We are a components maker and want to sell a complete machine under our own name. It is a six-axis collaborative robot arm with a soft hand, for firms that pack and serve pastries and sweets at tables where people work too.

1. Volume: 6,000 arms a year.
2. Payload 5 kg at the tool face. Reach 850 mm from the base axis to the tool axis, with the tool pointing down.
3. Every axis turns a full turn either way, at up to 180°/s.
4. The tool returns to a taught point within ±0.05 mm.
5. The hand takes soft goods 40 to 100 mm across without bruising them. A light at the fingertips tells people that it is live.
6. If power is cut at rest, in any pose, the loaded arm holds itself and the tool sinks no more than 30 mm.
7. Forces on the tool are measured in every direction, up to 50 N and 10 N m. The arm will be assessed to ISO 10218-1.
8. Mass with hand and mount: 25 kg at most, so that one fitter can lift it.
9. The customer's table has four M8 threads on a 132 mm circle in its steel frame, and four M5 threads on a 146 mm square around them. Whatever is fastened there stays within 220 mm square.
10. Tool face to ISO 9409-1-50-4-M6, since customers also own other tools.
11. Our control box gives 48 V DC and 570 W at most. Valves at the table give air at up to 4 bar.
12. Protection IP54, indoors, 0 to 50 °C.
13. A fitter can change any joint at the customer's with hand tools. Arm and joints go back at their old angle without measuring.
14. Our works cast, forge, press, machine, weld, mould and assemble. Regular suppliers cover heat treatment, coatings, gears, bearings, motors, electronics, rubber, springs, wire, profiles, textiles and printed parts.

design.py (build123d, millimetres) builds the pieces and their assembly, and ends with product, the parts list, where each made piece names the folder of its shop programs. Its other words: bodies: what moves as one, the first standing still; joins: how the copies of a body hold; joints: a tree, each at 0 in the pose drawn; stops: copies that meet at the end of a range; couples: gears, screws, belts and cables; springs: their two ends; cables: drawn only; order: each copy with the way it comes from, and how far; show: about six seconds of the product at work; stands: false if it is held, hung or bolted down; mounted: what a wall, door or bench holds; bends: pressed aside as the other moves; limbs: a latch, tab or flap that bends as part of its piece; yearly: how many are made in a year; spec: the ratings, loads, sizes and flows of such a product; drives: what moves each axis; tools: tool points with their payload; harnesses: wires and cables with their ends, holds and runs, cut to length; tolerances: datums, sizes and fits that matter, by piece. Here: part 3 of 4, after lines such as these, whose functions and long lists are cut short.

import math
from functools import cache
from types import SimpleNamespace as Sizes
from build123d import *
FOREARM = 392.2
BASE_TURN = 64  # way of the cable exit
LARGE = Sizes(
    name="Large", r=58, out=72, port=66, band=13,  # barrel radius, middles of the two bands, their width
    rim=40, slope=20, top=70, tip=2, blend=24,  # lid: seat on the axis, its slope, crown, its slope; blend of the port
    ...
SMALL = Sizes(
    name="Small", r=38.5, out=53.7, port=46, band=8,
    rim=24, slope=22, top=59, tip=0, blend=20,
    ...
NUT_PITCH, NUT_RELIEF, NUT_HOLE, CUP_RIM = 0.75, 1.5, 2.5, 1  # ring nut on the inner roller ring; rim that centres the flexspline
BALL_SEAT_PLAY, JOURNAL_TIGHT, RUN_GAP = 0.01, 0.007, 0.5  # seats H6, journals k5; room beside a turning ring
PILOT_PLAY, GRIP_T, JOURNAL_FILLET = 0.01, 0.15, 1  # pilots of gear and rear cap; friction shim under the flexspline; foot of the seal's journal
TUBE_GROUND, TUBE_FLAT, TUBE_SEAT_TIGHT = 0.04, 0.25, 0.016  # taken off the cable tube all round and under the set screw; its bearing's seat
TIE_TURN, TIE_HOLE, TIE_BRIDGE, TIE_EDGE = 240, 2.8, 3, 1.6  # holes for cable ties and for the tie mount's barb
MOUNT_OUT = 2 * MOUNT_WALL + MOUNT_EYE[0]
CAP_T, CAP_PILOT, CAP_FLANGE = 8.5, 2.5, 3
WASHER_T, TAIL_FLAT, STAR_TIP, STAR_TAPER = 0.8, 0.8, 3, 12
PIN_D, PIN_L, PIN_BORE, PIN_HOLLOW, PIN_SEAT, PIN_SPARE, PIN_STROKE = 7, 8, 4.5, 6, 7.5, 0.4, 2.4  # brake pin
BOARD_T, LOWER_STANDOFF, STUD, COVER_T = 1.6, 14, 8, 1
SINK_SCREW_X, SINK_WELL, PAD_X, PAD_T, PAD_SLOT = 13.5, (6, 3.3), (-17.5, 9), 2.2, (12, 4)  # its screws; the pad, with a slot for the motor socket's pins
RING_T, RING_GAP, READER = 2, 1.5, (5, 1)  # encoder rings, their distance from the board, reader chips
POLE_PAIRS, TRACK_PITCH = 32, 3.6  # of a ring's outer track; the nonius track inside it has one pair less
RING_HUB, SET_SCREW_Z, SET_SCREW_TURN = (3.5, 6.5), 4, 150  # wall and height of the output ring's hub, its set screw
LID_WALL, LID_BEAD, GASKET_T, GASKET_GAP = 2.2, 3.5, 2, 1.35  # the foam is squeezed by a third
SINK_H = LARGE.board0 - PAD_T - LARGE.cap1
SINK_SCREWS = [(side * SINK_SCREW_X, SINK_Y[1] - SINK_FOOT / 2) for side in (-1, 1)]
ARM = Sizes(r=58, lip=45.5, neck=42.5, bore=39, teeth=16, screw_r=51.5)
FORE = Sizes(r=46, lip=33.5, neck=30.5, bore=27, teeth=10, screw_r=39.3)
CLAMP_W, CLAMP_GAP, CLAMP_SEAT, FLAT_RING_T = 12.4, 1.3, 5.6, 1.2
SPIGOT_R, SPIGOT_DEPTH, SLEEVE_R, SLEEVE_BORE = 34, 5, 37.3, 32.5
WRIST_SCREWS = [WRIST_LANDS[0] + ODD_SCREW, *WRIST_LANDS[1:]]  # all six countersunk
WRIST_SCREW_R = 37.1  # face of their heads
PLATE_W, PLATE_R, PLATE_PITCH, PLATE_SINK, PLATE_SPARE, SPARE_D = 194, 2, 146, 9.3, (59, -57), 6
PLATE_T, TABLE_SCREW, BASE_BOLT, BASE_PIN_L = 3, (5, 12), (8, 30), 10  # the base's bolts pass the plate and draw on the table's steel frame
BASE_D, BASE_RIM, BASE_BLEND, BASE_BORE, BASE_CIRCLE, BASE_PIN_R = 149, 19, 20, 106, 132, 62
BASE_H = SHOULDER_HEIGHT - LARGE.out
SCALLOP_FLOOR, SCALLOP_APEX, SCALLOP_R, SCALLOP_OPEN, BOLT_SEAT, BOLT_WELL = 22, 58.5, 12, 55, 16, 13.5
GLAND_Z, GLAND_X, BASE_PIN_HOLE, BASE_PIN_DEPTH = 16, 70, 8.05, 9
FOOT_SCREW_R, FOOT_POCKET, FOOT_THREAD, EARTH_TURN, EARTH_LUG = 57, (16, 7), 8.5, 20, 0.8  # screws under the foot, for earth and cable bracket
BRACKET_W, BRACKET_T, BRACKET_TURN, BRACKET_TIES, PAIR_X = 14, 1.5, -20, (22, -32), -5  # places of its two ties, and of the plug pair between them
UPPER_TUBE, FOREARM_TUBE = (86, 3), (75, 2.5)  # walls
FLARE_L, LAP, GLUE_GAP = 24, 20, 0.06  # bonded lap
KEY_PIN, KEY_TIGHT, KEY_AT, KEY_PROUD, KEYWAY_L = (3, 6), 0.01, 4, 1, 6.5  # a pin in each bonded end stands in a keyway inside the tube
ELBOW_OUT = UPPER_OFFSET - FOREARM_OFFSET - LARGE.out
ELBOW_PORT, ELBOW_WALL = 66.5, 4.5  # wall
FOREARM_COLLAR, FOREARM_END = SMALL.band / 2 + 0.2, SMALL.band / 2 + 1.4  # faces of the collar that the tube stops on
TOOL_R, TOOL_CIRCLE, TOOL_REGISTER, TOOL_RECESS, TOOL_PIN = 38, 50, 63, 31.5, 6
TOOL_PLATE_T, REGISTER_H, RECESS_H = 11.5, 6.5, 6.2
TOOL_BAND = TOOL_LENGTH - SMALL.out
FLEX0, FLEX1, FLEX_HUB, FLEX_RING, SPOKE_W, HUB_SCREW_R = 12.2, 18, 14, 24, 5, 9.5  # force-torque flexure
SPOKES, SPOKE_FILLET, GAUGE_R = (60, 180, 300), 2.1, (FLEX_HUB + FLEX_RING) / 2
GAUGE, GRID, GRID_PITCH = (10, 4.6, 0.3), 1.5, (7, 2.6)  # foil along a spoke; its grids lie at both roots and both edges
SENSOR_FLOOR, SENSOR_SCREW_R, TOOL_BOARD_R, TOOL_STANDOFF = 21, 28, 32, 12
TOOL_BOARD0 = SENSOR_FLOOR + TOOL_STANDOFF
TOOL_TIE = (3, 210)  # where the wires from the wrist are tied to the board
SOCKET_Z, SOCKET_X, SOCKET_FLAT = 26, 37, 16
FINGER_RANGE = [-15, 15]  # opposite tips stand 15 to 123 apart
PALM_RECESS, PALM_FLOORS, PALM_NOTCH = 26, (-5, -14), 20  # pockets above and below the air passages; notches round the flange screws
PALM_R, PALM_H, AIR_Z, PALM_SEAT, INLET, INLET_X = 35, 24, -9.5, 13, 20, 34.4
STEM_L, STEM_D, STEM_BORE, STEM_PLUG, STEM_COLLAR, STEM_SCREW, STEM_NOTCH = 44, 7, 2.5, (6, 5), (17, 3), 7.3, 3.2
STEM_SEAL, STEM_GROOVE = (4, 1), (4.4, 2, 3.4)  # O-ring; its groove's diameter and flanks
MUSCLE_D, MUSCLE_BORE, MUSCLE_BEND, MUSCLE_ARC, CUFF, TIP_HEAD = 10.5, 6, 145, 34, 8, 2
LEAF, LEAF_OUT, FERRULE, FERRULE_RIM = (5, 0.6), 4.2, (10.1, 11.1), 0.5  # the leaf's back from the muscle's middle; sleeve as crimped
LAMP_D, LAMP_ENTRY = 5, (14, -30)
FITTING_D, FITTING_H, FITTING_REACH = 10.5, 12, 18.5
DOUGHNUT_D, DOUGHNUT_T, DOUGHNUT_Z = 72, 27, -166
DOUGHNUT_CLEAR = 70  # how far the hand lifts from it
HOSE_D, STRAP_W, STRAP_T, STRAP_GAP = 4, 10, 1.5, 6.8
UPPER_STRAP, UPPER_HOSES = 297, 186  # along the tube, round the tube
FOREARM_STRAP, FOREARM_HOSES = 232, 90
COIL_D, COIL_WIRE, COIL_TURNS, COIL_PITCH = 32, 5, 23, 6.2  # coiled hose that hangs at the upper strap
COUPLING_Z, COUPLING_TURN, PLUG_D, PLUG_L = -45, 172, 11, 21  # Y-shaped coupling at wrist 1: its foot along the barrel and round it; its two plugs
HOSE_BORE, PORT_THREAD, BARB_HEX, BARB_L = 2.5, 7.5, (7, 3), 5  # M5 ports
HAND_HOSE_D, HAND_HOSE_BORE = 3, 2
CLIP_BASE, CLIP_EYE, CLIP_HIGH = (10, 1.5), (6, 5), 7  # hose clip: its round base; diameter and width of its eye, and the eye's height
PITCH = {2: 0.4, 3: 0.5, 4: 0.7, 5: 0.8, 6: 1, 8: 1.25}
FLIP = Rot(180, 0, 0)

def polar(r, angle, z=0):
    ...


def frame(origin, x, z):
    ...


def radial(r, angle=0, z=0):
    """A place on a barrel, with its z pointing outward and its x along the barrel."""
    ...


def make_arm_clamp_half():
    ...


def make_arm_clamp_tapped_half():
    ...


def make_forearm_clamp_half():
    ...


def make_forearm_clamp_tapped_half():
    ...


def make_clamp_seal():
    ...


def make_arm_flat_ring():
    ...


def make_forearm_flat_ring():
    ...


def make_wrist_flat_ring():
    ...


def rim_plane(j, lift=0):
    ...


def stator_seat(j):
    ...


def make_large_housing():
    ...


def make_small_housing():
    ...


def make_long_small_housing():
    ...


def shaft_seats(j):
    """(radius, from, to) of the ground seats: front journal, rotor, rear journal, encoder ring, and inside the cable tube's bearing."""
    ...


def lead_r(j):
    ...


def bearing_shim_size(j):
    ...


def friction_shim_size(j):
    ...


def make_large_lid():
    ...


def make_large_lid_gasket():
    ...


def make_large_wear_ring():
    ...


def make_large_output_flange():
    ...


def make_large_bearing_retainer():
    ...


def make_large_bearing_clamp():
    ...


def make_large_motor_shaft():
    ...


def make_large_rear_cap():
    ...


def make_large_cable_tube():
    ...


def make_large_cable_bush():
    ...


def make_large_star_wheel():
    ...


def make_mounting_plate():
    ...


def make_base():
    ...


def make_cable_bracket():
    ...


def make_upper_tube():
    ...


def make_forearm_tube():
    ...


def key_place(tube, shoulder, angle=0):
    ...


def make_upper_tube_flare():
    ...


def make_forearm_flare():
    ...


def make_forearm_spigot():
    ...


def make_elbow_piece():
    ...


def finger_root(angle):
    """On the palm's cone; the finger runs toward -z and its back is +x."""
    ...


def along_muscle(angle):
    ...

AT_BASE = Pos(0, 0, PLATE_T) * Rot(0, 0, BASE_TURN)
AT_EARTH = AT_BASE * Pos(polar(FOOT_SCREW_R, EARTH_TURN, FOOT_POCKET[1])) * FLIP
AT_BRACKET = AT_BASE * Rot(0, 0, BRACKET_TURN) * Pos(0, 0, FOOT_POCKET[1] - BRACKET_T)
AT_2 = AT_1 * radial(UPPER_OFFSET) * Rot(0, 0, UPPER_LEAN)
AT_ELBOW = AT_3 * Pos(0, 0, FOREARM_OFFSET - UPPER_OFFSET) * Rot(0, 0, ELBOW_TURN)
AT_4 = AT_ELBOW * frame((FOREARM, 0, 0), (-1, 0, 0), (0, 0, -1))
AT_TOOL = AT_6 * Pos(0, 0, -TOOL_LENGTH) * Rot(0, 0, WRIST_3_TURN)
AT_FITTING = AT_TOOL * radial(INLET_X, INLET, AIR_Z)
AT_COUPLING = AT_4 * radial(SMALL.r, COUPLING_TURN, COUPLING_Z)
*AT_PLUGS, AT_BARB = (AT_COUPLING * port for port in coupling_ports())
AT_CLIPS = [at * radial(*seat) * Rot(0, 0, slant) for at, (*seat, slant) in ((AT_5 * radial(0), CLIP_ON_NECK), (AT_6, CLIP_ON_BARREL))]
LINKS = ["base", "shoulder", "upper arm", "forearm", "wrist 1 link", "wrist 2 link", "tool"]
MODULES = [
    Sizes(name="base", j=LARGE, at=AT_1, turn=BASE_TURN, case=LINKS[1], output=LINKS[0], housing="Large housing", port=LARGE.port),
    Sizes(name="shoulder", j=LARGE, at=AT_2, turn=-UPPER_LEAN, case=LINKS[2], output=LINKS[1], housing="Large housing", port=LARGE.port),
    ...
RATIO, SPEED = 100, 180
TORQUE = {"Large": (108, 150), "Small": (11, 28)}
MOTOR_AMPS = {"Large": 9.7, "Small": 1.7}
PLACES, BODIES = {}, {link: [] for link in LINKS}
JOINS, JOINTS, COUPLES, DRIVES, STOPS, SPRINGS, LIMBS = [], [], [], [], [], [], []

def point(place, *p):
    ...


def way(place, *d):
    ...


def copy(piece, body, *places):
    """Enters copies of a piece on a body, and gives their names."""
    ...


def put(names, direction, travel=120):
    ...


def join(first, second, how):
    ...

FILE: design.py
def circle(place, r, n, z, start=0):
    return [place * Pos(polar(r, start + 360 * k / n, z)) for k in range(n)]


def joint_module(m, on, moves):
    """Enters one joint's copies, joins and motions, and gives the steps that build it aside."""
    j, up, down = m.j, way(m.at), way(m.at, 0, 0, -1)
    out, rotor_body, star_body, pin_body = m.at * Rot(0, 0, m.turn), f"{m.name} rotor", f"{m.name} slip clutch", f"{m.name} brake"

    def fixed(piece, z):
        return copy(f"{j.name} {piece}", m.case, m.at * Pos(0, 0, z))

    def fast(piece, z):
        return copy(f"{j.name} {piece}", rotor_body, m.at * Pos(0, 0, z))

    def slow(piece, z):
        return copy(f"{j.name} {piece}", m.output, out * Pos(0, 0, z))

    def screws(size, body, places):
        return copy("Screw M{}x{} thread lock".format(*size), body, *places)

    def on_posts(length, z, posts=j.posts):
        return copy(f"Standoff M3x{length}", m.case, *(m.at * Rot(0, 0, a) * Pos(j.post_r, 0, z) * Rot(0, 0, 30) for a in posts))

    def cooling():
        bridge, pad = copy("Heat bridge", m.case, m.at * Pos(0, 0, j.cap1)), copy("Thermal pad", m.case, m.at * Pos(0, 0, j.cap1 + SINK_H))
        join(pad, bridge, "glue")
        return [put(bridge, up), put(screws((3, 12), m.case, [m.at * Pos(x, y, j.cap1 + SINK_H - SINK_WELL[1]) for x, y in SINK_SCREWS]), up), put(pad, up)]

    m.body, wear = copy(m.housing, m.case, m.at), fixed("wear ring", j.end)
    m.stator, cap = fixed("motor stator", j.stack0), fixed("rear cap", j.cap0)
    seal = copy(f"{j.name} shaft seal", m.case, m.at * Pos(0, 0, j.ball0 - RUN_GAP) * FLIP)
    shaft, rotor, cam = fast("motor shaft", 0), fast("motor rotor", j.stack0), fast("wave generator", j.spline0)
    front, rear = (fast("ball inner ring", z) + fixed("ball outer ring", z) for z in (j.ball0, j.rear0))
    m.flange, cup = slow("output flange", -j.out), slow("flexspline", j.cup0)
    tube = copy(f"{j.name} cable tube", m.output, m.at * Rot(0, 0, SET_SCREW_TURN) * Pos(0, 0, j.tube0))
    m.bushes = copy(f"{j.name} cable bush", m.output, out * Pos(0, 0, j.recess - j.out) * FLIP, out * Pos(0, 0, j.tube1))
    retainer, main_seal = fixed("bearing retainer", j.end), fixed("output seal", j.end)
    rollers = slow("roller inner ring", j.roller0) + fixed("roller outer ring", j.roller0)
    motor_ring, steady = fast("motor encoder ring", j.board0 - RING_GAP - RING_T), fast("tube bearing", shaft_seats(j)[-1][1])
    at_ring = m.at * Pos(0, 0, j.board1 + RING_GAP)
    at_set_screw = at_ring * radial(j.tube[0] / 2 - TUBE_FLAT + 3, SET_SCREW_TURN, SET_SCREW_Z)
    m.board, m.cover, clip = fixed("drive board", j.board0), fixed("cover plate", j.cover0), fast("circlip", j.clip0)
    readers = copy("Encoder reader", m.case, m.at * Pos(0, -j.readers[0], j.board0) * FLIP, m.at * Pos(0, j.readers[1], j.board1))
    star = copy(f"{j.name} star wheel", star_body, m.at * Pos(0, 0, j.star0))
    washers = fast("friction washer", j.star0 - WASHER_T) + fast("friction washer", j.star0 + j.star_t)
    seat, on_board = m.at * Pos(-j.pin_r, 0, j.cap1 - PIN_SEAT), m.at * Pos(-j.rod_r, 0, j.board1)
    spring, pin = copy("Brake spring", m.case, seat * Pos(0, 0, -PIN_SPARE)), copy("Brake pin", pin_body, seat)
    solenoid = copy("Brake solenoid", m.case, on_board) + copy("Brake solenoid plunger", pin_body, on_board)
    guide, m.mount = copy("Brake guide", m.case, seat), copy("Tie mount", m.case, m.at * Pos(j.board_flat, j.mount_y, j.board0))
    m.feet = on_posts(j.standoff, j.board1 + COVER_T, j.legs)

    join(seal + wear, m.body, "press")
    join(front[:1] + rear[:1] + steady, shaft, "press")
    join(guide, cap, "press")
    join(m.bushes, tube, "press")
    join(m.bushes[:1], m.flange, "press")
    join(main_seal, retainer, "press")
    join(m.stator, m.body, "glue")
    join(rotor + motor_ring, shaft, "glue")
    join(m.flange, tube, "glue")  # it cures with its far end in the tube bearing
    join(clip, shaft, "snap")
    join(m.mount, m.board, "snap")
    join(readers + solenoid[:1], m.board, "solder")

    hinge = {"type": "hinge", "at": point(m.at, 0, 0, j.roller0 + j.roller[2] / 2), "axis": up}
    JOINTS.append({"name": m.name, "on": on, "moves": moves, "range": [-360, 360], **hinge})
    JOINTS.append({"name": rotor_body, "on": m.case, "moves": rotor_body, **hinge, "at": point(m.at, 0, 0, j.stack0)})
    JOINTS.append({"name": star_body, "on": rotor_body, "moves": star_body, **hinge, "at": point(m.at, 0, 0, j.star0), "holds_by": washers[1:] + star})
    # Both washers rub, in clutch grease. With the pin in the star a large joint slips at 135 to 184 N m, a small one at 25 to 34; its test measures that.
    # With the gear's losses a forced large joint sees 270 N m at most and a small one 49; their gears bear 284 and 54 for a moment.
    JOINTS.append({"name": pin_body, "type": "slide", "on": m.case, "moves": pin_body, "at": point(seat), "axis": up, "range": [0, PIN_STROKE]})
    STOPS.extend({"joint": pin_body, "at": end, "between": solenoid[::-1]} for end in (0, PIN_STROKE))
    SPRINGS.append({"copy": spring[0], "from": [m.case, point(seat, 0, 0, -PIN_SPARE)], "to": [pin_body, point(seat, 0, 0, PIN_HOLLOW)]})
    COUPLES.append({"follows": rotor_body, "drive": m.name, "ratio": RATIO if moves == m.case else -RATIO, "between": cam + cup, "unit": True})
    DRIVES.append({"joint": m.name, "by": m.stator + rotor, "rated": TORQUE[j.name][0], "peak": TORQUE[j.name][1], "speed": SPEED, "brake": True})
    DRIVES.append({"joint": pin_body, "by": solenoid, "rated": 2.5, "peak": 2.5, "speed": 100})  # its least force, at the open gap

    return {"group": m.name, "steps": [
        {"put": m.body}, put(wear, down, 20), put(seal, down), put(m.stator, up),
        {"group": rotor_body, "steps": [{"put": shaft}, put(rotor, up), put(front, down), put(rear, up), put(steady, up, 20)]},
        put([f"@{rotor_body}"], up), put(fixed("bearing shim", j.rear0 + j.ball[2]), up),
        {"group": f"{m.name} cap", "steps": [{"put": cap}, put(guide, up, 20)]}, put([f"@{m.name} cap"], up), put(on_posts(LOWER_STANDOFF, j.sleeve + CAP_FLANGE), up),
        put(fixed("circular spline", j.spline0), down),
        put(screws(j.spline_screw, m.case, [p * FLIP for p in circle(m.at, j.spline_r, j.spline_n, j.spline0)]), down),
        put(cam, down), put(screws((2, 8), rotor_body, [p * FLIP for p in circle(m.at, j.shaft_r, 4, j.spline0)]), down),
        {"group": f"{m.name} output", "steps": [
            {"put": retainer}, put(main_seal, down, 20), put(m.flange, down), put(rollers, up), put(slow("bearing clamp", j.roller1), up),
            put(slow("friction shim", j.cup_seat), up), put(cup, up),
            put(screws(j.cup_screw, m.output, circle(out, j.cup_r, j.cup_n, j.cup0 + j.cup_boss[1])), up), put(tube, up)]},
        put([f"@{m.name} output"], down, 140),  # eased into mesh while the rotor is turned slowly
        put(screws((3, 8), m.case, [p * FLIP for p in circle(m.at, j.retainer_r, j.retainer_n, j.end + 3.1)]), down, 40),
        put(spring, up), put(pin, up), put(washers[:1], up), put(star, up), put(washers[1:], up),
        put(fast("clutch spring", j.clip0 - j.clutch[2]), up), put(clip, up), put(motor_ring, up), *(cooling() if j is LARGE else ()),
        {"group": f"{m.name} board", "steps": [{"put": m.board}, put(readers[:1], down, 20), put(readers[1:], up, 20), put(solenoid, up, 40),
                                               put(m.mount, way(m.at, 1, 0, 0), 10)]},
        put([f"@{m.name} board"], up), put(on_posts(j.standoff, j.board1, [a for a in j.posts if a not in j.legs]), up),
        put(copy(f"{j.name} output encoder ring", m.output, at_ring), up), put(copy("Set screw thread lock", m.output, at_set_screw), way(at_set_screw), 8),
        put(m.bushes[:1], down, 30), put(m.bushes[1:], up, 30), put(m.cover, up, 40), put(m.feet, up)]}


def close_lid(m):
    j, up = m.j, way(m.at)
    gasket = copy(f"{j.name} lid gasket", m.case, m.at * Location(rim_plane(j, GASKET_GAP / 2)) * Pos(0, 0, -GASKET_T / 2))
    screws = copy(f"Pan screw M3x{j.lid_screw}", m.case, *(m.at * Pos(polar(j.post_r, a, j.cover0 + COVER_T + j.well_floor)) for a in j.posts))
    cover = copy(f"{j.name} lid", m.case, m.at)
    join(gasket, cover, "glue")
    return [{"group": f"{m.name} lid", "steps": [{"put": cover}, put(gasket, way(m.at, 0, 0, -1), 20)]}, put([f"@{m.name} lid"], up, 60), put(screws, up, 30)]

def clamped(c, place, body, first, second):
    """Two clamp halves drawn over the lips of two pieces, and the flat ring over them."""
    size, side = "Arm" if c is ARM else "Forearm", way(place, 0, 1, 0)
    plain, threaded = copy(f"{size} clamp half", body, place), copy(f"{size} clamp tapped half", body, place * Rot(0, 0, 180))
    at_screws = [place * frame((x, 0, 0), (1, 0, 0), (0, 1, 0)) for x in (-c.screw_r, c.screw_r)]
    band = copy(f"{size} flat ring", body, place)
    join(plain + threaded, first + second, "clamp")
    # The flat rings are endless: each waits on the piece beside its seam and is stretched over it
    return [put(threaded, way(place, 0, -1, 0), 70), put(copy("Clamp seal", body, *at_screws), side, 70), put(plain, side, 70),
            put(copy("Screw M5x16 thread lock", body, *(p * Pos(0, 0, CLAMP_SEAT) for p in at_screws)), side, 70), {"put": band, "in_place": "opened"}]


def screwed(place, body):
    """Six radial screws through a sleeve into a spigot, and the flat ring over them."""
    steps = [put(copy("Wrist screw thread lock", body, p), way(p), 15) for p in (place * radial(WRIST_SCREW_R, a) for a in WRIST_SCREWS)]
    return [*steps, {"put": copy("Wrist flat ring", body, place), "in_place": "opened"}]


def bonded(name, tube, *ends):
    """A tube with its ends (copy, place, place of its key): each gets its pin, and is glued in with the pin in the keyway."""
    steps = [{"put": tube}]
    for end, place, key in ends:
        pin = copy("Key pin", next(body for body, names in BODIES.items() if end in names), place * key * Pos(0, 0, GLUE_GAP + KEY_PROUD - KEY_PIN[1]))
        join(pin, [end], "press")
        join([end], tube, "glue")
        steps += [{"group": f"keyed {end}", "steps": [{"put": [end]}, put(pin, way(place * key), 30)]}, put([f"@keyed {end}"], way(place, 0, 0, -1), 40)]
    return {"group": name, "steps": steps}


def tool_flange():
    up, down = way(AT_TOOL), way(AT_TOOL, 0, 0, -1)
    flexure = copy("Sensor flexure", "tool", AT_TOOL)
    gauges = copy("Strain gauge", "tool", *(AT_TOOL * Rot(0, 0, a) * Pos(GAUGE_R, 0, FLEX1) for a in SPOKES))
    join(gauges, flexure, "glue")
    return {"group": "tool flange", "steps": [
        {"put": flexure}, put(gauges, up, 20), put(copy("Sensor seal", "tool", AT_TOOL * Pos(0, 0, (TOOL_PLATE_T + FLEX0 - 1) / 2)), down, 20),
        put(copy("Tool flange", "tool", AT_TOOL), down, 30),
        put(copy("Hub screw thread lock", "tool", *(p * FLIP for p in circle(AT_TOOL, HUB_SCREW_R, 6, RECESS_H, 30))), down, 30),
        put(copy("Sensor housing", "tool", AT_TOOL), up, 30),
        put(copy("Screw M3x8 thread lock", "tool", *circle(AT_TOOL, SENSOR_SCREW_R, 3, SENSOR_FLOOR, 30)), up, 50),
        put(copy(f"Standoff M3x{TOOL_STANDOFF}", "tool", *circle(AT_TOOL, SENSOR_SCREW_R, 3, SENSOR_FLOOR, 90)), up, 50),
        put(copy("Tool connector", "tool", AT_TOOL * radial(SOCKET_X, 0, SOCKET_Z)), way(AT_TOOL, 1, 0, 0), 20),
        put(copy("Tool board", "tool", AT_TOOL * Pos(0, 0, TOOL_BOARD0)), up, 40),
        put(copy("Pan screw M3x6", "tool", *circle(AT_TOOL, SENSOR_SCREW_R, 3, TOOL_BOARD0 + BOARD_T, 90)), up, 40)]}


def hand():
    """Palm and fingers are built and tested aside and go on the flange by four screws; the skin is then pulled over them."""
    down, back = way(AT_TOOL, 0, 0, -1), way(AT_TOOL, 1, 0, 0)
    pin, skin = copy("Tool pin", "tool", AT_TOOL * Pos(TOOL_CIRCLE / 2, 0, -4)), copy("Hand skin", "tool", AT_TOOL)
    doughnut = copy("Doughnut", "doughnut", AT_TOOL * Pos(0, 0, DOUGHNUT_Z))  # it only lies in the fingertips; without it they close further
    JOINTS.append({"name": "doughnut", "type": "slide", "on": "tool", "moves": "doughnut", "at": point(AT_TOOL, 0, 0, DOUGHNUT_Z), "axis": down,
                   "range": [0, DOUGHNUT_CLEAR], "loose": True})
    join(pin, ["Tool flange-1"], "press")
    bolts = copy("Screw M6x20 thread lock", "tool", *(p * FLIP for p in circle(AT_TOOL, TOOL_CIRCLE / 2, 4, -PALM_SEAT, 45)))
    steps = [{"put": copy("Palm manifold", "tool", AT_TOOL)}]
    steps += [put(copy("Passage plug thread sealant", "tool", p), way(p), 15) for p in (AT_TOOL * radial(PALM_R - 0.2, a, AIR_Z) for a in (90, 180))]
    for k in range(4):
        name, root = f"finger {k + 1}", AT_TOOL * finger_root(90 * k)
        end, cuff = root * along_muscle(MUSCLE_ARC), root * frame((0, 0, CUFF - STEM_L), (0, 0, -1), (-1, 0, 0))
        stem, muscle, tip = copy("Finger stem", "tool", root), copy("Finger muscle", "tool", cuff), copy("Finger tip", "tool", end)
        leaf, lamp = copy("Finger leaf", "tool", cuff * Pos(0, 0, -LEAF_OUT)), copy("Finger lamp", "tool", end * Pos(0, 0, -CUFF - TIP_HEAD) * FLIP)
        sleeves = copy("Finger sleeve", "tool", root * Pos(0, 0, -STEM_L), end * FLIP)
        seal = copy("Finger seal", "tool", root * Pos(0, 0, sum(STEM_GROOVE[1:]) / 2))
        join(sleeves[:1], stem, "crimp")  # with muscle and leaf between them, as at the tip
        join(sleeves[1:] + muscle, tip, "crimp")
        join(leaf, muscle, "crimp")
        join(lamp, tip, "glue")
        join(sleeves[1:], skin, "press")
        corners = [point(Rot(0, 0, 90 * k), *p) for p in ((28, -16, -185), (70, 16, -68))]
        LIMBS.append({"name": name, "of": skin[0], "box": [list(map(min, *corners)), list(map(max, *corners))],
                      "at": point(root, LEAF_OUT, 0, CUFF / 4 - STEM_L), "axis": way(root, 0, -1, 0), "range": FINGER_RANGE, "with": muscle + leaf + tip + sleeves[1:] + lamp})
        DRIVES.append({"joint": name, "by": sleeves[:1] + muscle, "rated": 0.4, "peak": 0.6, "speed": 60})
        steps += [{"group": name, "steps": [{"put": muscle}, {"put": leaf, "along": muscle[0]}, put(sleeves[:1], way(root), 15), put(stem, way(root), 15),
                                            put(sleeves[1:], way(end, 0, 0, -1), 15), put(tip, way(end, 0, 0, -1), 15), put(lamp, way(end, 0, 0, -1), 15),
                                            put(seal, way(root), 10)]},
                  put([f"@{name}"], way(root, 0, 0, -1), 20),
                  put(copy("Screw M3x8 thread lock", "tool", root * FLIP * Pos(0, STEM_SCREW, STEM_COLLAR[1])), way(root, 0, 0, -1), 20)]
    return [put(pin, down, 20), {"group": "hand", "steps": steps}, put(["@hand"], down, 45), put(bolts, down, 60),
            {"put": skin, "along": "Finger muscle-1"},  # pulled on like a glove, over all four fingers
            put(copy("Air fitting", "tool", AT_FITTING), way(AT_FITTING), 20),
            put(copy("Tool plug", "tool", AT_TOOL * radial(SOCKET_X, 0, SOCKET_Z)), back, 20), put(doughnut, down, 40)]


def hose_coupling():
    body = copy("Hose coupling", "forearm", AT_COUPLING)
    fittings = [put(copy(piece, "forearm", p), way(p), 15) for piece, places in (("Hose barb", [AT_BARB]), ("Hose plug", AT_PLUGS)) for p in places]
    tie = copy("Coupling tie", "forearm", AT_4 * Pos(0, 0, COUPLING_Z) * Rot(0, 0, COUPLING_TURN))
    join(tie, MODULES[3].body + body, "tie")
    steps = [{"group": "coupling", "steps": [{"put": body}, *fittings]}, put(["@coupling"], way(AT_COUPLING), 20), {"put": tie, "in_place": "tied"}]
    for m, place in zip(MODULES[4:], AT_CLIPS):
        clip = copy("Hose clip", m.case, place)
        join(clip, m.body, "glue")  # two-part acrylic
        steps.append(put(clip, way(place), 10))
    return steps


def arm():
    """The order of assembly, from the plate outward."""
    m1, m2, m3, m4, m5, m6 = MODULES
    steps, top, under = [], [0, 0, 1], [0, 0, -1]
    built = [joint_module(m, LINKS[k], LINKS[k + 1]) for k, m in enumerate(MODULES)]
    ports = [m.at * radial(m.port) for m in MODULES]

    plate, base = copy("Mounting plate", "base", Rot(0, 0, BASE_TURN)), copy("Base", "base", AT_BASE)
    pins = copy("Base pin", "base", *circle(AT_BASE, BASE_PIN_R, 2, -PLATE_T, 90))
    join(pins, plate, "press")
    foot = [{"put": base}, put(copy("Cable gland", "base", AT_BASE * radial(GLAND_X, 0, GLAND_Z)), way(AT_BASE, 1, 0, 0), 30),
            put(copy("Cable bracket", "base", AT_BRACKET), under, 30),
            put(copy("Screw M4x8 thread lock", "base", *(p * FLIP for p in circle(AT_BRACKET, FOOT_SCREW_R, 2, 0))), under, 30),
            put(copy("Earth screw", "base", AT_EARTH * Pos(0, 0, EARTH_LUG)), under, 30),
            built[0], put(["@base"], top, 30), *clamped(ARM, AT_BASE * Pos(0, 0, BASE_H), "base", base, m1.flange)]
    # The first joint is plugged and tied through the foot's open underside, before the foot goes on the plate.
    corners = copy("Table screw", "base", *circle(AT_BASE, PLATE_PITCH / math.sqrt(2), 4, 0, 45))
    steps += [{"put": plate}, put(pins, top, 30), put(corners, top, 30), {"group": "foot", "steps": foot}, put(["@foot"], top, 30)]
    for a in range(45, 360, 90):  # each bolt comes into its scallop from the side
        bolt = copy("Screw M8x30", "base", AT_BASE * Pos(polar(BASE_CIRCLE / 2, a, BOLT_SEAT)))
        steps.append({"put": bolt, "path": [[0, 0, BASE_BOLT[1] + SCALLOP_FLOOR - BOLT_SEAT + 2], way(AT_BASE, *polar(60, a))]})
    steps += [built[1], put(["@shoulder"], way(ports[0]), 30), *clamped(ARM, ports[0], "shoulder", m1.body, m2.flange)]

    tube = copy("Upper tube", "upper arm", ports[1] * Pos(0, 0, FLARE_L))
    flares = copy("Upper tube flare", "upper arm", ports[1], ports[2])
    steps += [bonded("upper tube", tube, *((end, port, key_place(UPPER_TUBE, FLARE_L)) for end, port in zip(flares, ports[1:]))),
              put(["@upper tube"], way(ports[1]), 30), *clamped(ARM, ports[1], "upper arm", m2.body, flares[:1]),
              built[2], put(["@elbow"], way(ports[1]), 30), *clamped(ARM, ports[2], "upper arm", m3.body, flares[1:])]

    elbow, elbow_port = copy("Elbow piece", "forearm", AT_ELBOW), AT_ELBOW * radial(ELBOW_PORT)
    tube = copy("Forearm tube", "forearm", elbow_port * Pos(0, 0, FLARE_L))
    ends = copy("Forearm flare", "forearm", elbow_port) + copy("Forearm spigot", "forearm", ports[3])
    steps += [put(elbow, way(AT_ELBOW, 0, 0, -1), 30), *clamped(ARM, AT_ELBOW * Pos(0, 0, ELBOW_OUT), "forearm", elbow, m3.flange),
              bonded("forearm tube", tube, (ends[0], elbow_port, key_place(FOREARM_TUBE, FLARE_L)), (ends[1], ports[3], key_place(FOREARM_TUBE, FOREARM_END, 180))),
              put(["@forearm tube"], way(elbow_port), 30), *clamped(FORE, elbow_port, "forearm", elbow, ends[:1])]

    for m, group, port in zip(MODULES[3:], built[3:], ports[3:]):
        steps += [group, put([f"@{m.name}"], way(port, 0, 0, -1), 30), *screwed(port, m.case)]
    steps += [tool_flange(), put(["@tool flange"], way(AT_TOOL, 0, 0, -1), 30), *screwed(AT_TOOL * Pos(0, 0, TOOL_BAND), "tool")]
    steps += [step for m in MODULES for step in close_lid(m)] + hose_coupling() + hand()

    coil = copy("Coiled hose", "upper arm", Pos(point(AT_UPPER_STRAP, *polar((UPPER_TUBE[0] + COIL_WIRE) / 2, 8))))
    steps.append(put(coil, [-1, 0, 0], 40))
    join(["Upper strap-1"], coil, "tie")
    for name, body, place, tube in (("Upper strap", "upper arm", AT_UPPER_STRAP, "Upper tube-1"), ("Forearm strap", "forearm", AT_FOREARM_STRAP, "Forearm tube-1")):
        band = copy(name, body, place)
        join(band, [tube], "tie")  # wrapped and shut by its hooks and loops
        steps.append({"put": band, "in_place": "tied"})
    return steps


AT_UPPER_STRAP = AT_2 * radial(UPPER_STRAP) * Rot(0, 0, UPPER_HOSES)
AT_FOREARM_STRAP = AT_ELBOW * radial(FOREARM_STRAP) * Rot(0, 0, FOREARM_HOSES)
ORDER = arm()

#
# 48 V, 4 A in use and 12 A for a second, comes from the control box, which stands apart, through a slow fuse of 10 A. Its stop button slows
#   the arm and then cuts this rail by contactors, and the springs set all six brakes. Rail and RS-485 bus run from board to board, twisted.
#   Up to the elbow: AWG16 on plugs of 10 A. From the elbow's J4 on, behind a slow fuse of 3 A on its board: AWG22 and 24 on plugs of 3 A.
#   The three large joints share one board: J1 stays empty on the elbow's, and J4 on the other two.
# Earth and screen end on a screw in the foot. Teeth, spigots and key pins are bare, and the preloaded roller bearings join the links.
# 8 V, 0.6 A, is made on each drive board for the gate drivers; from it 5 V for the encoder readers and 3.3 V for the logic.
# The tool connector gives 0, 12 or 24 V, 1.5 A and 2 A at the peak, from a converter of its own on the tool board,
#   behind an electronic fuse of 2.2 A; its two outputs have switches that protect themselves.
# Motors: three half bridges on the joint's own board, by three leads to J3 (15 A on large joints, 3 A on small ones).
# Brakes: the solenoid is soldered on; it pulls in on 48 V for 50 ms and is then chopped to a mean of 12 V.
#   As the rail fails, each board also shorts its motor through the three lower switches, on charge stored in its 8 V supply.
# Safety: a second processor on each drive board reads encoders and currents too, and can itself cut the gate drivers and drop the brake.
# Encoders: two readers on each board. Strain gauges: J2 to J4 of the tool board, with amplifiers set for 103 N and 18 N m. Finger lamps: in series on tool output 0, at 12 V.
# Finger muscles: air of up to 4 bar from valves at the table, in by one line and out by the other; both meet in the coupling, and one hose goes on to the hand.
# Each joint is built and tested with its wires in its cable tube: fine-stranded, unjacketed and tied at both ends. On the arm they are only plugged and tied.

LINK = [("+48V", "red"), ("GND", "black"), ("BUS_A", "white"), ("BUS_B", "blue")]
BUNDLE = {"Large": 4.2, "Small": 2.8}


def points(place, *spots):
    return [point(place, *p) for p in spots]


def socket(m, ref, **more):
    return {"board": m.board[0], "ref": ref, **more}


def link_wires(power, bus, amps, rail="+48V"):
    return [[net if k > 1 else rail, f"a.{k}", f"b.{k}", f"AWG{power if k < 3 else bus} {colour} PTFE flex", amps if k < 3 else 0.05] for k, (net, colour) in enumerate(LINK, 1)]


def quad(*via, dressed=False):
    """A run of the four link wires, twisted once in 25 mm as a star quad: the two bus wires lie opposite, and so do rail and return."""
    return {"via": list(via), "cover": "twisted", "dressed": dressed}


def port_tie(m, **more):
    """The wires from the side port are tied at the edge of the board."""
    j = m.j
    return {"tie": m.mount[0], "at": point(m.at, j.board_flat + MOUNT_OUT + BUNDLE[j.name] / 2, j.mount_y, j.board0 + BOARD_T / 2), "along": way(m.at), **more}


def through_port(m):
    """From the middle of the port up past the motor."""
    j, x = m.j, (m.j.cap_flat + m.j.inner) / 2
    return points(m.at, (x + 11, 0, 2.5), (x + 2, j.mount_y / 2, 14), (x - 1, j.mount_y, j.cap1))


def port_run(m, hold, end):
    j = m.j
    over, length = ([(49, -11, 49.5), (49, -3, 50)], 23) if j is LARGE else ([(31, 7, 49), (25, 3, 54)], 30)
    return quad(hold, length, *points(m.at, *over), end, dressed=j is SMALL)


def tube_link(name, m, ref, length, via, far, *wires, hold, run):
    """A joint's own wires: from a socket of its board to the tie on its cover plate, down its cable tube, and on to the far plug."""
    j = m.j
    over, lead = {("Large", "J1"): ([(-6, -34, 50.5), (-14, -34, 55), (-15, -28, 60.5)], 38), ("Large", "J4"): ([(-7, -43, 60), (-13, -25, 61)], 36),
                  ("Small", "J1"): ([polar(19, TIE_TURN, 53.5)], 15)}[j.name, ref]
    tie = {"tie": m.cover[0], "at": point(m.at, *polar(j.tie_r, TIE_TURN, j.cover0 + COVER_T + BUNDLE[j.name] / 2)), "along": way(m.at, *polar(1, TIE_TURN))}
    down = points(m.at, *((0, 0, z) for z in (j.tube1 - 2, j.cap0, 0, j.spline0, j.cup0, j.tube0 - 3)))
    return {"name": name, "after": m.feet[-1], "ends": {"a": socket(m, ref, fitted_in_place=True), "b": far},
            "holds": {"near": tie, "far": hold},
            "runs": [quad("a", lead, *points(m.at, *over), "near", dressed=True), quad("near", length, *down, *via, "far"), run],
            "wires": link_wires(*wires)}


def port_link(name, m, ref, length, to, after, *wires, via=()):
    return tube_link(name, m, ref, length, [*via, *through_port(to)], socket(to, "J2", after=after), *wires, hold=port_tie(to, after=after), run=port_run(to, "far", "b"))


def motor_leads(m):
    j, turn = m.j, m.at * Rot(0, 0, m.j.lead_turn)
    over = [(48, -6, 49), (44, -20, 50), (37, -29.5, 52), (32, -29, 49)] if j is LARGE else [(31, 0, 48), (26, 0, 53.5)]
    size, length = (18, 75) if j is LARGE else (24, 55)
    stator = {"on": m.stator[0], "by": "lead", "at": point(turn, lead_r(j), 0, j.stack1 + j.winding), "out": way(turn), "row": way(turn, 0, 1, 0), "pitch": 1.8}
    return {"name": f"{m.name} motor", "after": m.stator[0], "ends": {"a": stator, "b": socket(m, "J3", after=f"@{m.name} board")},
            "runs": [["a", length, *points(turn, (j.board_r - 6, 0, j.cap1 + 2), (j.board_r - 2.8, 0, j.board0), *over), "b"]],
            "wires": [[net, f"a.{k}", f"b.{k}", f"AWG{size} {colour} PTFE", MOTOR_AMPS[j.name]] for k, (net, colour) in enumerate(zip("UVW", ("yellow", "red", "blue")), 1)]}


def base_wiring():
    """The cable from the control box ends in the foot, at the earth screw and at a plug for the first joint's wires. Both sides of the pair are tied."""
    out, inward, along = way(AT_BASE, 1, 0, 0), way(AT_BASE, -1, 0, 0), way(AT_BRACKET, 1, 0, 0)
    pair = {"by": "Mini-Fit 2x2", "amps": 13, "at": point(AT_BRACKET, PAIR_X, 0, BRACKET_T + 5), "row": way(AT_BRACKET, 0, 1, 0), "after": "@base"}  # high-current contacts
    feed, link = ({"tie": "Cable bracket-1", "at": point(AT_BRACKET, x, 0, BRACKET_T + 3), "along": along} for x in BRACKET_TIES)
    cores = [[net, str(k), str(k), colour + " 0.34 mm2" * (k > 2), 6 if k < 3 else 0.05] for k, (net, colour) in enumerate(LINK, 1)]
    cable = {"name": "Base cable", "after": "Earth screw-1",
             "ends": {"box": {"by": "open", "at": point(AT_BASE, 255, 0, 6), "out": inward}, "a": {"by": "strip", "at": point(AT_BASE, 44, 0, GLAND_Z), "along": inward},
                      "b": {**pair, "out": along, "mates": "Base link.b", "fitted_in_place": True},
                      "pe": {"on": "Earth screw-1", "by": "ring M4", "at": point(AT_EARTH), "out": way(AT_BASE, *polar(-1, EARTH_TURN)), "row": way(AT_EARTH)}},
             "holds": {"gland": {"by": "Cable gland-1", "at": point(AT_BASE, GLAND_X + 8.5, 0, GLAND_Z), "along": out}, "tie": feed},
             "runs": [["box", 178, "gland", 34.5, "a"], ["a", 27.5, "tie", 15, "b"], ["a", 40, point(AT_BASE, 30, 8, 12), "pe"]],
             "cables": [{"kind": "3x1.5+2x0.34 screened cable", "d": 9, "from": "box", "to": "a", "cores": [*cores, ["PE", "5", "5", "green-yellow", 0]]}],
             "wires": [*([net, f"a.{k}", f"b.{k}", f"{1.5 if k < 3 else 0.34} mm2 {colour}", 6 if k < 3 else 0.05] for k, (net, colour) in enumerate(LINK, 1)),
                       ["PE", "a.5", "pe.1", "1.5 mm2 green-yellow"]]}  # the screen's drain wire is crimped in the same lug
    return [cable, tube_link("Base link", MODULES[0], "J1", 255, points(AT_BRACKET, (-8, 0, 62), (-42, 0, 28), (-46, 0, 12)),
                             {**pair, "out": way(AT_BRACKET, -1, 0, 0), "mates": "Base cable.b"}, 16, 22, 6, hold={**link, "after": "@base"}, run=quad("far", 17, "b"))]


def arm_wiring():
    m1, m2, m3, m4, m5, m6 = MODULES
    bend = points(AT_ELBOW, (3, 0, 35), (18, 0, 12), (ELBOW_PORT, 0, 0), (FOREARM - 80, 0, 0))
    upper = {"name": "Upper arm link", "after": "@elbow", "ends": {"a": socket(m2, "J2"), "b": socket(m3, "J2")}, "holds": {"near": port_tie(m2), "far": port_tie(m3)},
             "runs": [port_run(m2, "near", "a"), quad("near", 414, *through_port(m2)[::-1], *through_port(m3), "far"), port_run(m3, "far", "b")],
             "wires": link_wires(16, 22, 3.5)}
    tool_tie = {"tie": "Tool board-1", "at": point(AT_TOOL, *polar(*TOOL_TIE, TOOL_BOARD0 + BOARD_T + 3)), "along": way(AT_TOOL, *polar(1, TOOL_TIE[1]))}
    coil = points(AT_TOOL, (-4, -4, 46), (0, -12, 44.5), (10, -9, 44), (11, 3, 43.5), (4, 3, 42))  # lets the flange be plugged before it goes on
    return [*base_wiring(), *map(motor_leads, MODULES), port_link("Shoulder link", m2, "J1", 212, m1, "@shoulder", 16, 22, 5), upper,
            port_link("Forearm link", m3, "J4", 587, m4, "@wrist 1", 22, 26, 2.5, "+48V_WRISTS>+48V", via=bend),
            port_link("Wrist 1 link", m4, "J1", 197, m5, "@wrist 2", 24, 26, 2), port_link("Wrist 2 link", m5, "J1", 167, m6, "@wrist 3", 24, 26, 1.5),
            tube_link("Tool link", m6, "J1", 176, coil, {"board": "Tool board-1", "ref": "J1"}, 24, 26, 0.9, hold=tool_tie, run=quad("far", 5, "b"))]


def gauge_nets(k):
    return ["+3V3", *(f"GAUGE{k}_{bridge}{sign}" for bridge in "AB" for sign in "PN"), "GND"]


def tool_wiring():
    up, harnesses = way(AT_TOOL), []
    for k, angle in enumerate(SPOKES, 1):
        spoke = AT_TOOL * Rot(0, 0, angle) * Pos(GAUGE_R, 0, 0)
        nets = zip(gauge_nets(k), ("red", "green", "white", "yellow", "blue", "black"))
        harnesses.append({
            "name": f"Gauge {k}", "after": "Tool board-1",
            "ends": {"a": {"on": f"Strain gauge-{k}", "by": "lead", "at": point(spoke, 0, 0, FLEX1 + GAUGE[2]), "out": up, "row": way(spoke, 1, 0, 0), "pitch": 0.8},
                     "b": {"board": "Tool board-1", "ref": f"J{k + 1}", "keyed": "each lead reaches its own socket only"}},
            "runs": [["a", 25, point(spoke, 1.5, 0.8, TOOL_BOARD0), "b"]],
            "wires": [[net, f"a.{n}", f"b.{n}", f"AWG32 {colour} PTFE", 0.01] for n, (net, colour) in enumerate(nets, 1)]})
    wall = AT_TOOL * radial(SOCKET_X, 0, SOCKET_Z)
    nets = zip(("AI2", "AI3", "TI1", "TI0", "TOOL_POWER", "TO1", "TO0", "GND"), ("white", "brown", "green", "yellow", "grey", "pink", "blue", "red"))
    harnesses.append({
        "name": "Tool connector", "after": "Tool board-1",
        "ends": {"a": {"on": "Tool connector-1", "by": "lead", "at": point(wall, 0, 0, -5), "out": way(wall, 0, 0, -1), "row": way(wall, 0, -1, 0), "pitch": 0.9},
                 "b": {"board": "Tool board-1", "ref": "J5", "fitted_in_place": True}},
        "runs": [["a", 24, point(AT_TOOL, 23, 0, TOOL_BOARD0 - 2), "b"]],
        "wires": [[net, f"a.{n}", f"b.{n}", f"AWG{26 if n > 4 else 28} {colour} PTFE", 1.5 if n in (5, 8) else 0.5 if n > 4 else 0.01] for n, (net, colour) in enumerate(nets, 1)]})

    y, z = LAMP_ENTRY
    ends = {"plug": {"on": "Tool connector-1", "drawn": "Tool plug-1", "by": "M8 8", "at": point(wall, -18, 0, 16.5), "out": way(AT_TOOL, 0, 0, -1),
                     "fitted_in_place": True}}
    runs = [{"via": ["plug", 95, *points(AT_TOOL, (53, 2, -14), (46, y - 2, z + 1), (30, y, z), (14, y - 3, z + 5)), "fork"], "cover": "sleeve"}]
    holds = {"fork": {"by": "glue", "on": "Palm manifold-1", "at": point(AT_TOOL, 0, 0, PALM_FLOORS[1] - 1.5), "along": way(AT_TOOL, -1, -1, 0)}}
    for k in range(4):
        root = AT_TOOL * finger_root(90 * k)
        tip = root * along_muscle(MUSCLE_ARC) * Pos(0, 0, -CUFF - TIP_HEAD)
        ends[f"l{k}"] = {"on": f"Finger lamp-{k + 1}", "by": "lead", "at": point(tip, -LAMP_D / 2, 0, -2), "out": way(tip, -1, 0, 0), "row": way(tip, 0, 1, 0), "pitch": 1}
        beside = [root * along_muscle(a) * Pos(-MUSCLE_D / 2 - 0.9, 0, 0) for a in range(3, MUSCLE_ARC, 8)] + [tip * Pos(-FERRULE[1] / 2 - 0.85, 0, z) for z in (CUFF + TIP_HEAD, TIP_HEAD)]
        holds[f"tape {k}"] = {"by": "tape", "on": f"Finger muscle-{k + 1}", "at": point(beside[0]), "along": way(beside[0])}
        runs += [["fork", 75, point(root, -14, 0, -14), point(root, -7, 0, -32), f"tape {k}"],
                 {"via": [f"tape {k}", 89, *map(point, beside[1:]), f"l{k}"], "dressed": True}]
    chain = ["plug.5", *(f"l{k}.{n}" for k in range(4) for n in (1, 2)), "plug.7"]
    nets = ("TOOL_POWER", "LAMP_1", "LAMP_2", "LAMP_3", "TO0")
    return [*harnesses, {"name": "Finger lamps", "after": "@finger 4", "ends": ends, "runs": runs, "holds": holds,
                         "wires": [[net, *chain[2 * k:2 * k + 2], "AWG28 white PTFE", 0.02] for k, net in enumerate(nets)]}]


def air_lines():
    """Supply and vent hose: from the table up the upper arm, under the elbow, along the forearm and over wrist 1 to the coupling."""
    # From the open end they go on to the cell's valves
    # A bight behind the foot holds the whole turns of base and shoulder, and a small curl beside the forearm those of the elbow
    upper, fore = (at * Pos(tube[0] / 2 + STRAP_GAP / 2, y, 0) for at, tube, y in ((AT_UPPER_STRAP, UPPER_TUBE, -1), (AT_FOREARM_STRAP, FOREARM_TUBE, 0)))
    plugs = {f"plug {k}": {"on": f"Hose plug-{k}", "by": "fitting", "at": point(p, 0, 0, PLUG_L), "out": way(p)} for k, p in enumerate(AT_PLUGS, 1)}
    return {"name": "Air lines", "ends": {"valve": {"by": "open", "at": [-40, 140, 5], "out": [-2, 3, 1.2]}, **plugs},
            "holds": {"upper": {"by": "Upper strap-1", "at": point(upper), "along": way(upper)}, "fore": {"by": "Forearm strap-1", "at": point(fore), "along": way(fore)}},
            "runs": [["valve", 1450, [-135, 365, 200], [-130, 485, 200], [-60, 515, 195], [-5, 465, 190], [10, 230, 180],
                      [35, 110, 95], [62, 55, 200], [72, 0, 250], [75, -45, 305], "upper"],
                     ["upper", 585, [74, -140, 482], [25, -215, 490], [-49, -272, 509], [-59, -301, 518], [-62, -324, 497], [-54, -320, 467],
                      [-40, -292, 458], [-32, -271, 480], [-35, -278, 511], [-28, -315, 555], "fore"],
                     ["fore", 238, [14, -480, 547], [30, -555, 541], [44, -585, 523], "plug 1"],
                     ["fore", 238, [8, -490, 546], [12, -556, 535], [20, -582, 509], "plug 2"]],
            "cables": [{"kind": "white PU hose", "d": HOSE_D, "from": "valve", "to": end} for end in plugs]}


def hand_hose():
    """From the coupling to the hand. It is clipped to each link between them, and each loop holds a whole turn of one wrist, either way."""
    # A whole turn round a housing of 77 takes about 290 of each length. The lowest loop ends about 100 above the fingertips
    loops = [(360, [(105, 22, -6), (129, 7, -40), (169, -2, -57), (210, -4, -38), (220, 3, 3), (195, 10, 38), (153, 12, 54)]),
             (350, [(85, 10, 51), (58, 11, 16), (70, -10, -21), (101, -29, -1), (100, -16, 40), (74, 11, 69), (40, 28, 80)]),
             (330, [(41, 31, 18), (71, 34, -11), (111, 39, -14), (136, 40, 18), (125, 33, 54), (86, 24, 62), (53, 18, 45)])]
    stations = ["a", "wrist 2", "wrist 3", "b"]
    return {"name": "Hand hose",
            "ends": {"a": {"on": "Hose barb-1", "by": "fitting", "at": point(AT_BARB, 0, 0, BARB_HEX[1] + BARB_L), "out": way(AT_BARB)},
                     "b": {"on": "Air fitting-1", "by": "fitting", "at": point(AT_FITTING, FITTING_REACH, 0, FITTING_H), "out": way(AT_FITTING, 1, 0, 0)}},
            "holds": {stations[k]: {"by": f"Hose clip-{k}", "at": point(p, 0, 0, CLIP_HIGH), "along": way(p, 0, 1, 0)} for k, p in enumerate(AT_CLIPS, 1)},
            "runs": [[start, length, *points(AT_TOOL, *via), end] for start, (length, via), end in zip(stations, loops, stations[1:])],
            "cables": [{"kind": "white PU hose", "d": HAND_HOSE_D, "from": "a", "to": "b"}]}


HARNESSES = [*arm_wiring(), *tool_wiring(), air_lines(), hand_hose()]
# A thin cord runs from the upper strap over the elbow to the wrist
CABLES = [{"d": 2.5, "finish": "white plastic", "through": [
    ["upper arm", point(AT_UPPER_STRAP, *polar(UPPER_TUBE[0] / 2 + 1.4, -13)), way(AT_UPPER_STRAP)], ["upper arm", [78, -68, 508], [-0.2, 0, 1]],
    ["forearm", [66, -141, 623], [-0.2, -1, -0.1]],
    ["forearm", point(AT_FOREARM_STRAP, *polar(FOREARM_TUBE[0] / 2 + 1.4, -14)), way(AT_FOREARM_STRAP)], ["forearm", [26, -488, 534], [0.1, -1, -0.2]]]}]


# ---------------------------------------------------------------- The pieces

def made(names, material, finish, **more):
    return {n: {"folder": n.lower().replace(" ", "_"), "material": material, "finish": finish, **more} for n in names}


def both(*names):
    return [f"{j.name} {n}" for j in (LARGE, SMALL) for n in names]


def bought(name, material, finish, grams, **more):
    return {"bought": name, "material": material, "finish": finish, "grams": grams, **more}


def thread(male, d, z0, z1, pitch=None):
    return {"male": male, "d": d, "pitch": pitch or PITCH[d], "from": [0, 0, z0], "to": [0, 0, z1]}


def flange_and_nut(j):
    neck, high = j.roller1 + j.out, j.clamp_t + CUP_RIM
    return {**made([f"{j.name} output flange"], "steel C45", "blackened steel", threads=[thread(True, j.nut, neck + high, neck, NUT_PITCH)]),
            **made([f"{j.name} bearing clamp"], "steel C45", "blackened steel", threads=[thread(False, j.nut, 0, high, NUT_PITCH)])}


def joint_units(j, gear, motor, clutch, steady, grams):
    roller = "crossed roller bearing {} x {} x {}".format(*j.roller)
    ball = "thin section ball bearing {} x {} x {}, shielded, C3".format(*j.ball)
    tracks = [f"nonius tracks of {POLE_PAIRS} and {POLE_PAIRS - 1} pole pairs, poles of {pole}" for pole in j.poles]
    units = {
        "roller outer ring": (roller, "bearing steel", "ground steel"), "roller inner ring": (roller, "bearing steel", "ground steel"),
        "ball outer ring": (ball, "bearing steel", "ground steel"), "ball inner ring": (ball, "bearing steel", "ground steel"),
        "output seal": ("rotary shaft seal {} x {} x {}, nbr".format(*j.main_seal), "rubber NBR", "black rubber"),
        "shaft seal": ("rotary shaft seal {} x {} x {}, nbr".format(*j.shaft_seal), "rubber NBR", "black rubber"),
        "circular spline": (gear, "ductile iron", "grey steel"), "flexspline": (gear, "alloy steel", "bright steel"),
        "wave generator": (gear, "bearing steel", "bright steel"),
        "motor stator": (motor, "laminated silicon steel, copper windings", "copper"), "motor rotor": (motor, "steel ring with neodymium magnets", "nickel"),
        "clutch spring": (clutch, "spring steel", "blackened steel"),
        "circlip": (f"shaft circlip DIN 471 {j.tail} x {j.clip[1]}", "spring steel", "blackened steel"),
        "motor encoder ring": (f"magnetic encoder ring {j.motor_ring} x {j.tail - 1} x 2, {tracks[0]}", "stainless steel with a ferrite track", "blackened steel"),
        "output encoder ring": (f"magnetic encoder ring {j.output_ring} x {j.tube[0]} x {RING_HUB[1]} with hub, absolute, {tracks[1]}",
                                "stainless steel with a ferrite track", "blackened steel"),
        "tube bearing": (*steady, "bright steel"),
        "bearing shim": ("shim ring for a bearing's outer ring, {} x {} x {}, from a set in steps of 0.025".format(*bearing_shim_size(j)), "steel", "bright steel"),
        "friction shim": ("diamond-coated friction shim for the flexspline, {} x {} x {}".format(*friction_shim_size(j)), "steel", "nickel")}
    tapped_hub = {"male": False, "d": 3, "pitch": PITCH[3], **{end: list(polar(j.tube[0] / 2 + r, SET_SCREW_TURN, SET_SCREW_Z)) for end, r in (("from", RING_HUB[0]), ("to", 0))}}
    more = {**dict.fromkeys(("clutch spring", "circlip"), {"flexible": True}), "output encoder ring": {"threads": [tapped_hub]}}
    return {f"{j.name} {n}": bought(*unit, g, **more.get(n, {})) for (n, unit), g in zip(units.items(), grams)}


GREY, BLUE, BRIGHT = "#4f4d52 paint", "#8fb4c4 plastic", "aluminium"
MUSCLE = "pneumatic rubber muscle actuator, braided hose 10.5 x 6, 102 long, 4 bar, with two crimp ferrules"
SOLENOID = "push solenoid 12 V 1.5 W for boards, 12 x 9, conical pole, stroke 2.4; pulls in with 2.5 N on a 48 V pulse, holds 4 N"
PIECES = {
    **made(["Mounting plate"], "mild steel S235", "#5d636b paint"),
    **made(["Large housing", "Small housing", "Long small housing"], "aluminium A380", GREY),
    **made(["Hose coupling"], "aluminium 6061-T6", "#c9bd9c paint"),
    **made(["Elbow piece"], "aluminium A356", GREY),
    **made(["Base", "Upper tube flare", "Forearm flare", "Forearm spigot", "Sensor housing", "Tool flange", "Palm manifold", "Finger stem", "Finger tip", "Arm clamp half",
            "Arm clamp tapped half", "Forearm clamp half", "Forearm clamp tapped half", *both("bearing retainer", "rear cap")], "aluminium 6061-T6", BRIGHT),
    **made(["Upper tube", "Forearm tube", "Heat bridge"], "aluminium 6063-T6", BRIGHT),
    **made(both("cable tube"), "stainless steel 304", "steel"),
    **made(["Sensor flexure"], "aluminium 7075-T6", BRIGHT),
    **made([*both("cover plate"), "Cable bracket"], "aluminium 5052-H32", BRIGHT),
    **made(both("lid"), "PC-ABS", BLUE),
    **made(["Arm flat ring", "Forearm flat ring", "Wrist flat ring"], "rubber NBR", "black rubber"),
    **made(["Clamp seal", "Sensor seal", *both("lid gasket")], "foam", "black rubber"),
    **made(["Large wear ring"], "PTFE", "#2c2c2e plastic"),
    **made(["Small wear ring"], "PTFE", "#8a8a8c plastic"),
    **made(both("cable bush"), "acetal (POM)", "black plastic"),
    **made(both("star wheel"), "steel C45", "blackened steel"),
    **flange_and_nut(LARGE), **flange_and_nut(SMALL),
    **made([*both("motor shaft"), "Brake pin", "Brake guide"], "alloy steel 42CrMo4", "steel"),
    **made(both("friction washer"), "phosphor bronze", "phosphor bronze"),
    **made(["Brake spring"], "spring steel", "steel"),
    **made([*both("drive board"), "Tool board"], "FR4", "green plastic"),
    **made(["Finger leaf"], "stainless spring steel 301", "steel", flexible=True),
    **made(["Hand skin"], "silicone", "#c9c2ab plastic"),  # translucent, so that the lamps shine through the tips
    **joint_units(LARGE, "strain wave reducer, cup component set 25, 100 to 1, 67 N m, hollow wave generator",
                  "frameless torque motor 85 x 15, bore 51, 1.6 N m, 48 V, wound for 3000 rpm and 9.7 A", "disc spring 35 x 25.3 x 0.7, 1.55 high, 417 N",
                  ("sealed ball bearing 6702-2RS, 15 x 21 x 4", "bearing steel"), (160, 140, 13, 12, 9, 4, 210, 84, 126, 371, 120, 2.5, 1.9, 14, 20, 3.4, 0.7, 0.8)),

    **joint_units(SMALL, "strain wave reducer, cup component set 14, 100 to 1, 7.8 N m, hollow wave generator",
                  "frameless torque motor 50 x 8, bore 26, 0.25 N m, 48 V, wound for 3000 rpm and 1.7 A", "disc spring 23 x 16.3 x 0.4, 0.95 high, 123 N",
                  ("wrapped composite bush 10 x 12 x 10", "mild steel strip with sintered bronze and PTFE lining"),
                  (70, 50, 3, 3, 5, 2, 45, 18, 27, 83, 33, 0.6, 0.7, 7, 13, 2.6, 0.3, 0.2)),
    "Thermal pad": bought("thermal gap filler, two-part, insulating, 3.5 W/m K, 1 ml", "silicone", "#d98fa6 plastic", 3),
    "Brake solenoid": bought(SOLENOID, "steel, copper coil", "zinc steel", 6),
    "Brake solenoid plunger": bought(SOLENOID, "steel", "steel", 1),
    "Encoder reader": bought("nonius encoder reader chip, iC-MU series, absolute, 19 bits, DFN 5 x 5", "epoxy", "black plastic", 0.07),  # each in its ring's pole width
    "Strain gauge": bought("foil strain gauge, eight grids in two full bridges of 1 kilohm, matched to aluminium", "polyimide", "#b8742a plastic", 0.02),
    "Tool connector": bought("M8 panel connector, 8 pins, 30 V, 1.5 A, with leads", "nickel-plated brass", "nickel", 6,
                             threads=[thread(True, 8, 0, -5, 0.5), thread(True, 8, 3, 9, 1)]),
    "Tool plug": bought("M8 cable plug, 8 pins, angled", "PA6", "black plastic", 8, threads=[thread(False, 8, 4, 9, 1)]),
    "Finger muscle": bought(MUSCLE, "rubber in an aramid braid", "black rubber", 7),
    "Finger sleeve": bought(MUSCLE, "stainless steel", "steel", 1),
    "Finger seal": bought("O-ring {} x {}, NBR".format(*STEM_SEAL), "rubber NBR", "black rubber", 0.02),
    "Finger lamp": bought("LED 5 mm, orange, 3 V 20 mA with built-in resistor", "epoxy", "#ff8c1a plastic", 0.3),
    "Air fitting": bought("push-in elbow M5, 3 mm tube, swivelling, 10 bar", "nickel-plated brass", "nickel", 5, threads=[thread(True, 5, 0, -4)]),
    "Doughnut": bought("imitation doughnut", "PVC", "#e39a4e plastic", 30, prop=True),
    "Coiled hose": bought("coiled air hose 5 x 3, 2 m, coils of 32", "TPU", "black rubber", 30),
    "Hose plug": bought("screw-in hose connector M5 with seal ring and kink guard, 4 mm tube, 10 bar", "acetal (POM)", "#e3dcc0 plastic", 2, threads=[thread(True, 5, 0, -PORT_THREAD)]),
    "Hose barb": bought("hose barb M5 with seal ring, tube 3 x 2, 10 bar", "nickel-plated brass", "nickel", 2, threads=[thread(True, 5, 0, -PORT_THREAD)]),
    "Hose clip": bought("locking clip for a tube of 3 mm, with a base for bonding", "PA66", "black plastic", 0.5),
    "Coupling tie": bought("cable tie 3.6 x 290", "PA66", "black plastic", 1),
    "Upper strap": bought("hook-and-loop strap 10 x 350", "fabric", "black fabric", 4),
    "Forearm strap": bought("hook-and-loop strap 10 x 300", "fabric", "black fabric", 3),
    "Tie mount": bought("edge clip with an eye for cable ties of 2.5, for panels of 1.6", "PA66", "black plastic", 0.1),
    "Cable gland": {"bought": "GLAND M16", "finish": "black plastic"},
    **{f"Screw {size} thread lock": {"bought": f"ISO4762 {size}"} for size in ("M2x8", "M3x8", "M3x12", "M4x8", "M4x16", "M5x16", "M6x20")},
    "Screw M8x30": bought("socket head cap screw M{} x {}, class 8.8".format(*BASE_BOLT), "steel", "blackened steel", 14,
                          threads=[thread(True, BASE_BOLT[0], -2, -BOLT_SEAT - PLATE_T)]),  # it and the next are drawn down to the table top
    "Table screw": bought("six-lobe countersunk screw ISO 14581 M{} x {}".format(*TABLE_SCREW), "steel", "zinc steel", 0.7, threads=[thread(True, 5, -2.15, -PLATE_T)]),
    "Hub screw thread lock": {"bought": "ISO10642 M4x12"},
    "Set screw thread lock": {"bought": "ISO4026 M3x3"},
    "Wrist screw thread lock": bought("six-lobe countersunk screw ISO 14581 M3 x 8", "steel", "zinc steel", 0.5, threads=[thread(True, 3, -1.25, -8)]),
    "Pan screw M3x12": {"bought": "ISO7045 M3x12"},
    "Pan screw M3x6": {"bought": "ISO7045 M3x6"},
    "Passage plug thread sealant": {"bought": "ISO4026 M6x6"},
    "Base pin": {"bought": f"ISO2338 8x{BASE_PIN_L}"},
    "Tool pin": {"bought": "ISO2338 6x10"},
    "Key pin": {"bought": "ISO2338 {}x{}".format(*KEY_PIN)},
    "Earth screw": {"bought": "ISO4762 M4x8"},
    **{f"Standoff M3x{length}": bought(f"hexagon standoff M3 x {length} + {STUD}, male-female, 5 across flats, steel, nylon locking patch on the stud", "steel", "zinc steel", grams,
                                       threads=[thread(True, 3, 0, -STUD), thread(False, 3, length, 2)])
       for length, grams in ((LOWER_STANDOFF, 2.2), (LARGE.standoff, 1.9), (SMALL.standoff, 1.7))},
}


def close_fits(j):
    """Gear and shaft bearings run on one axis within 0.02, the output bearing within 0.03."""
    def seat(d, z, size="H6", zone=0.02):
        return {"at": [-d / 2, 0, z], "size": size, "position": zone}

    gear, pilot = seat(j.spline[0] + PILOT_PLAY, j.spline1 - 2), seat(2 * stator_seat(j) - PILOT_PLAY, CAP_PILOT / 2, "h6")
    bores = {"datums": [[1 - j.spline[0] / 2, 0, j.spline1], gear["at"]],
             "features": [gear, seat(j.roller[1], j.roller1 - 2, zone=0.03), seat(j.ball[1] + BALL_SEAT_PLAY, j.ball0 + 2), seat(2 * stator_seat(j), j.cap0)]}
    cap = {"datums": [[1 - j.board_r, 0, CAP_PILOT], pilot["at"]], "features": [pilot, seat(j.ball[1] + BALL_SEAT_PLAY, 2)]}
    return {**{m.housing: bores for m in MODULES if m.j is j}, f"{j.name} rear cap": cap}


TOLERANCES = {**close_fits(LARGE), **close_fits(SMALL),
              "Small output flange": {"features": [{"at": [SPIGOT_R - 0.02, 0, -3], "size": "h7"}]},
              "Sensor housing": {"features": [{"at": [SPIGOT_R, 0, TOOL_BAND - 3], "size": "H7"}]},
              "Tool flange": {"features": [{"at": [TOOL_RECESS / 2, 0, RECESS_H / 2], "size": "H7"}, {"at": [TOOL_REGISTER / 2, 0, REGISTER_H / 2], "size": "h8"}]}}


def placed(name, piece):
    return [place * piece for place in PLACES[name]]


if __name__ == "__main__":
    assembly = Compound(children=[
        *placed("Mounting plate", make_mounting_plate()),  # Mounting plate
        *placed("Base", make_base()),  # Base
        *placed("Cable bracket", make_cable_bracket()),  # Cable bracket
        *placed("Large housing", make_large_housing()),  # Large housing
        *placed("Small housing", make_small_housing()),  # Small housing
        *placed("Long small housing", make_long_small_housing()),  # Long small housing
        *placed("Upper tube", make_upper_tube()),  # Upper tube
        *placed("Upper tube flare", make_upper_tube_flare()),  # Upper tube flare
        *placed("Elbow piece", make_elbow_piece()),  # Elbow piece
        *placed("Forearm flare", make_forearm_flare()),  # Forearm flare
        *placed("Forearm tube", make_forearm_tube()),  # Forearm tube
        *placed("Forearm spigot", make_forearm_spigot()),  # Forearm spigot
        *placed("Arm clamp half", make_arm_clamp_half()),  # Arm clamp half
        *placed("Arm clamp tapped half", make_arm_clamp_tapped_half()),  # Arm clamp tapped half
        *placed("Forearm clamp half", make_forearm_clamp_half()),  # Forearm clamp half
        *placed("Forearm clamp tapped half", make_forearm_clamp_tapped_half()),  # Forearm clamp tapped half
        *placed("Clamp seal", make_clamp_seal()),  # Clamp seal
        *placed("Arm flat ring", make_arm_flat_ring()),  # Arm flat ring
        *placed("Forearm flat ring", make_forearm_flat_ring()),  # Forearm flat ring
        *placed("Wrist flat ring", make_wrist_flat_ring()),  # Wrist flat ring
        *placed("Large lid", make_large_lid()),  # Large lid
        *placed("Large lid gasket", make_large_lid_gasket()),  # Large lid gasket
        *placed("Large wear ring", make_large_wear_ring()),  # Large wear ring
        *placed("Large output flange", make_large_output_flange()),  # Large output flange
        *placed("Large bearing retainer", make_large_bearing_retainer()),  # Large bearing retainer
        *placed("Large bearing clamp", make_large_bearing_clamp()),  # Large bearing clamp
        *placed("Large motor shaft", make_large_motor_shaft()),  # Large motor shaft
        *placed("Large rear cap", make_large_rear_cap()),  # Large rear cap
        *placed("Large cable tube", make_large_cable_tube()),  # Large cable tube
        *placed("Large cable bush", make_large_cable_bush()),  # Large cable bush
        *placed("Large star wheel", make_large_star_wheel()),  # Large star wheel
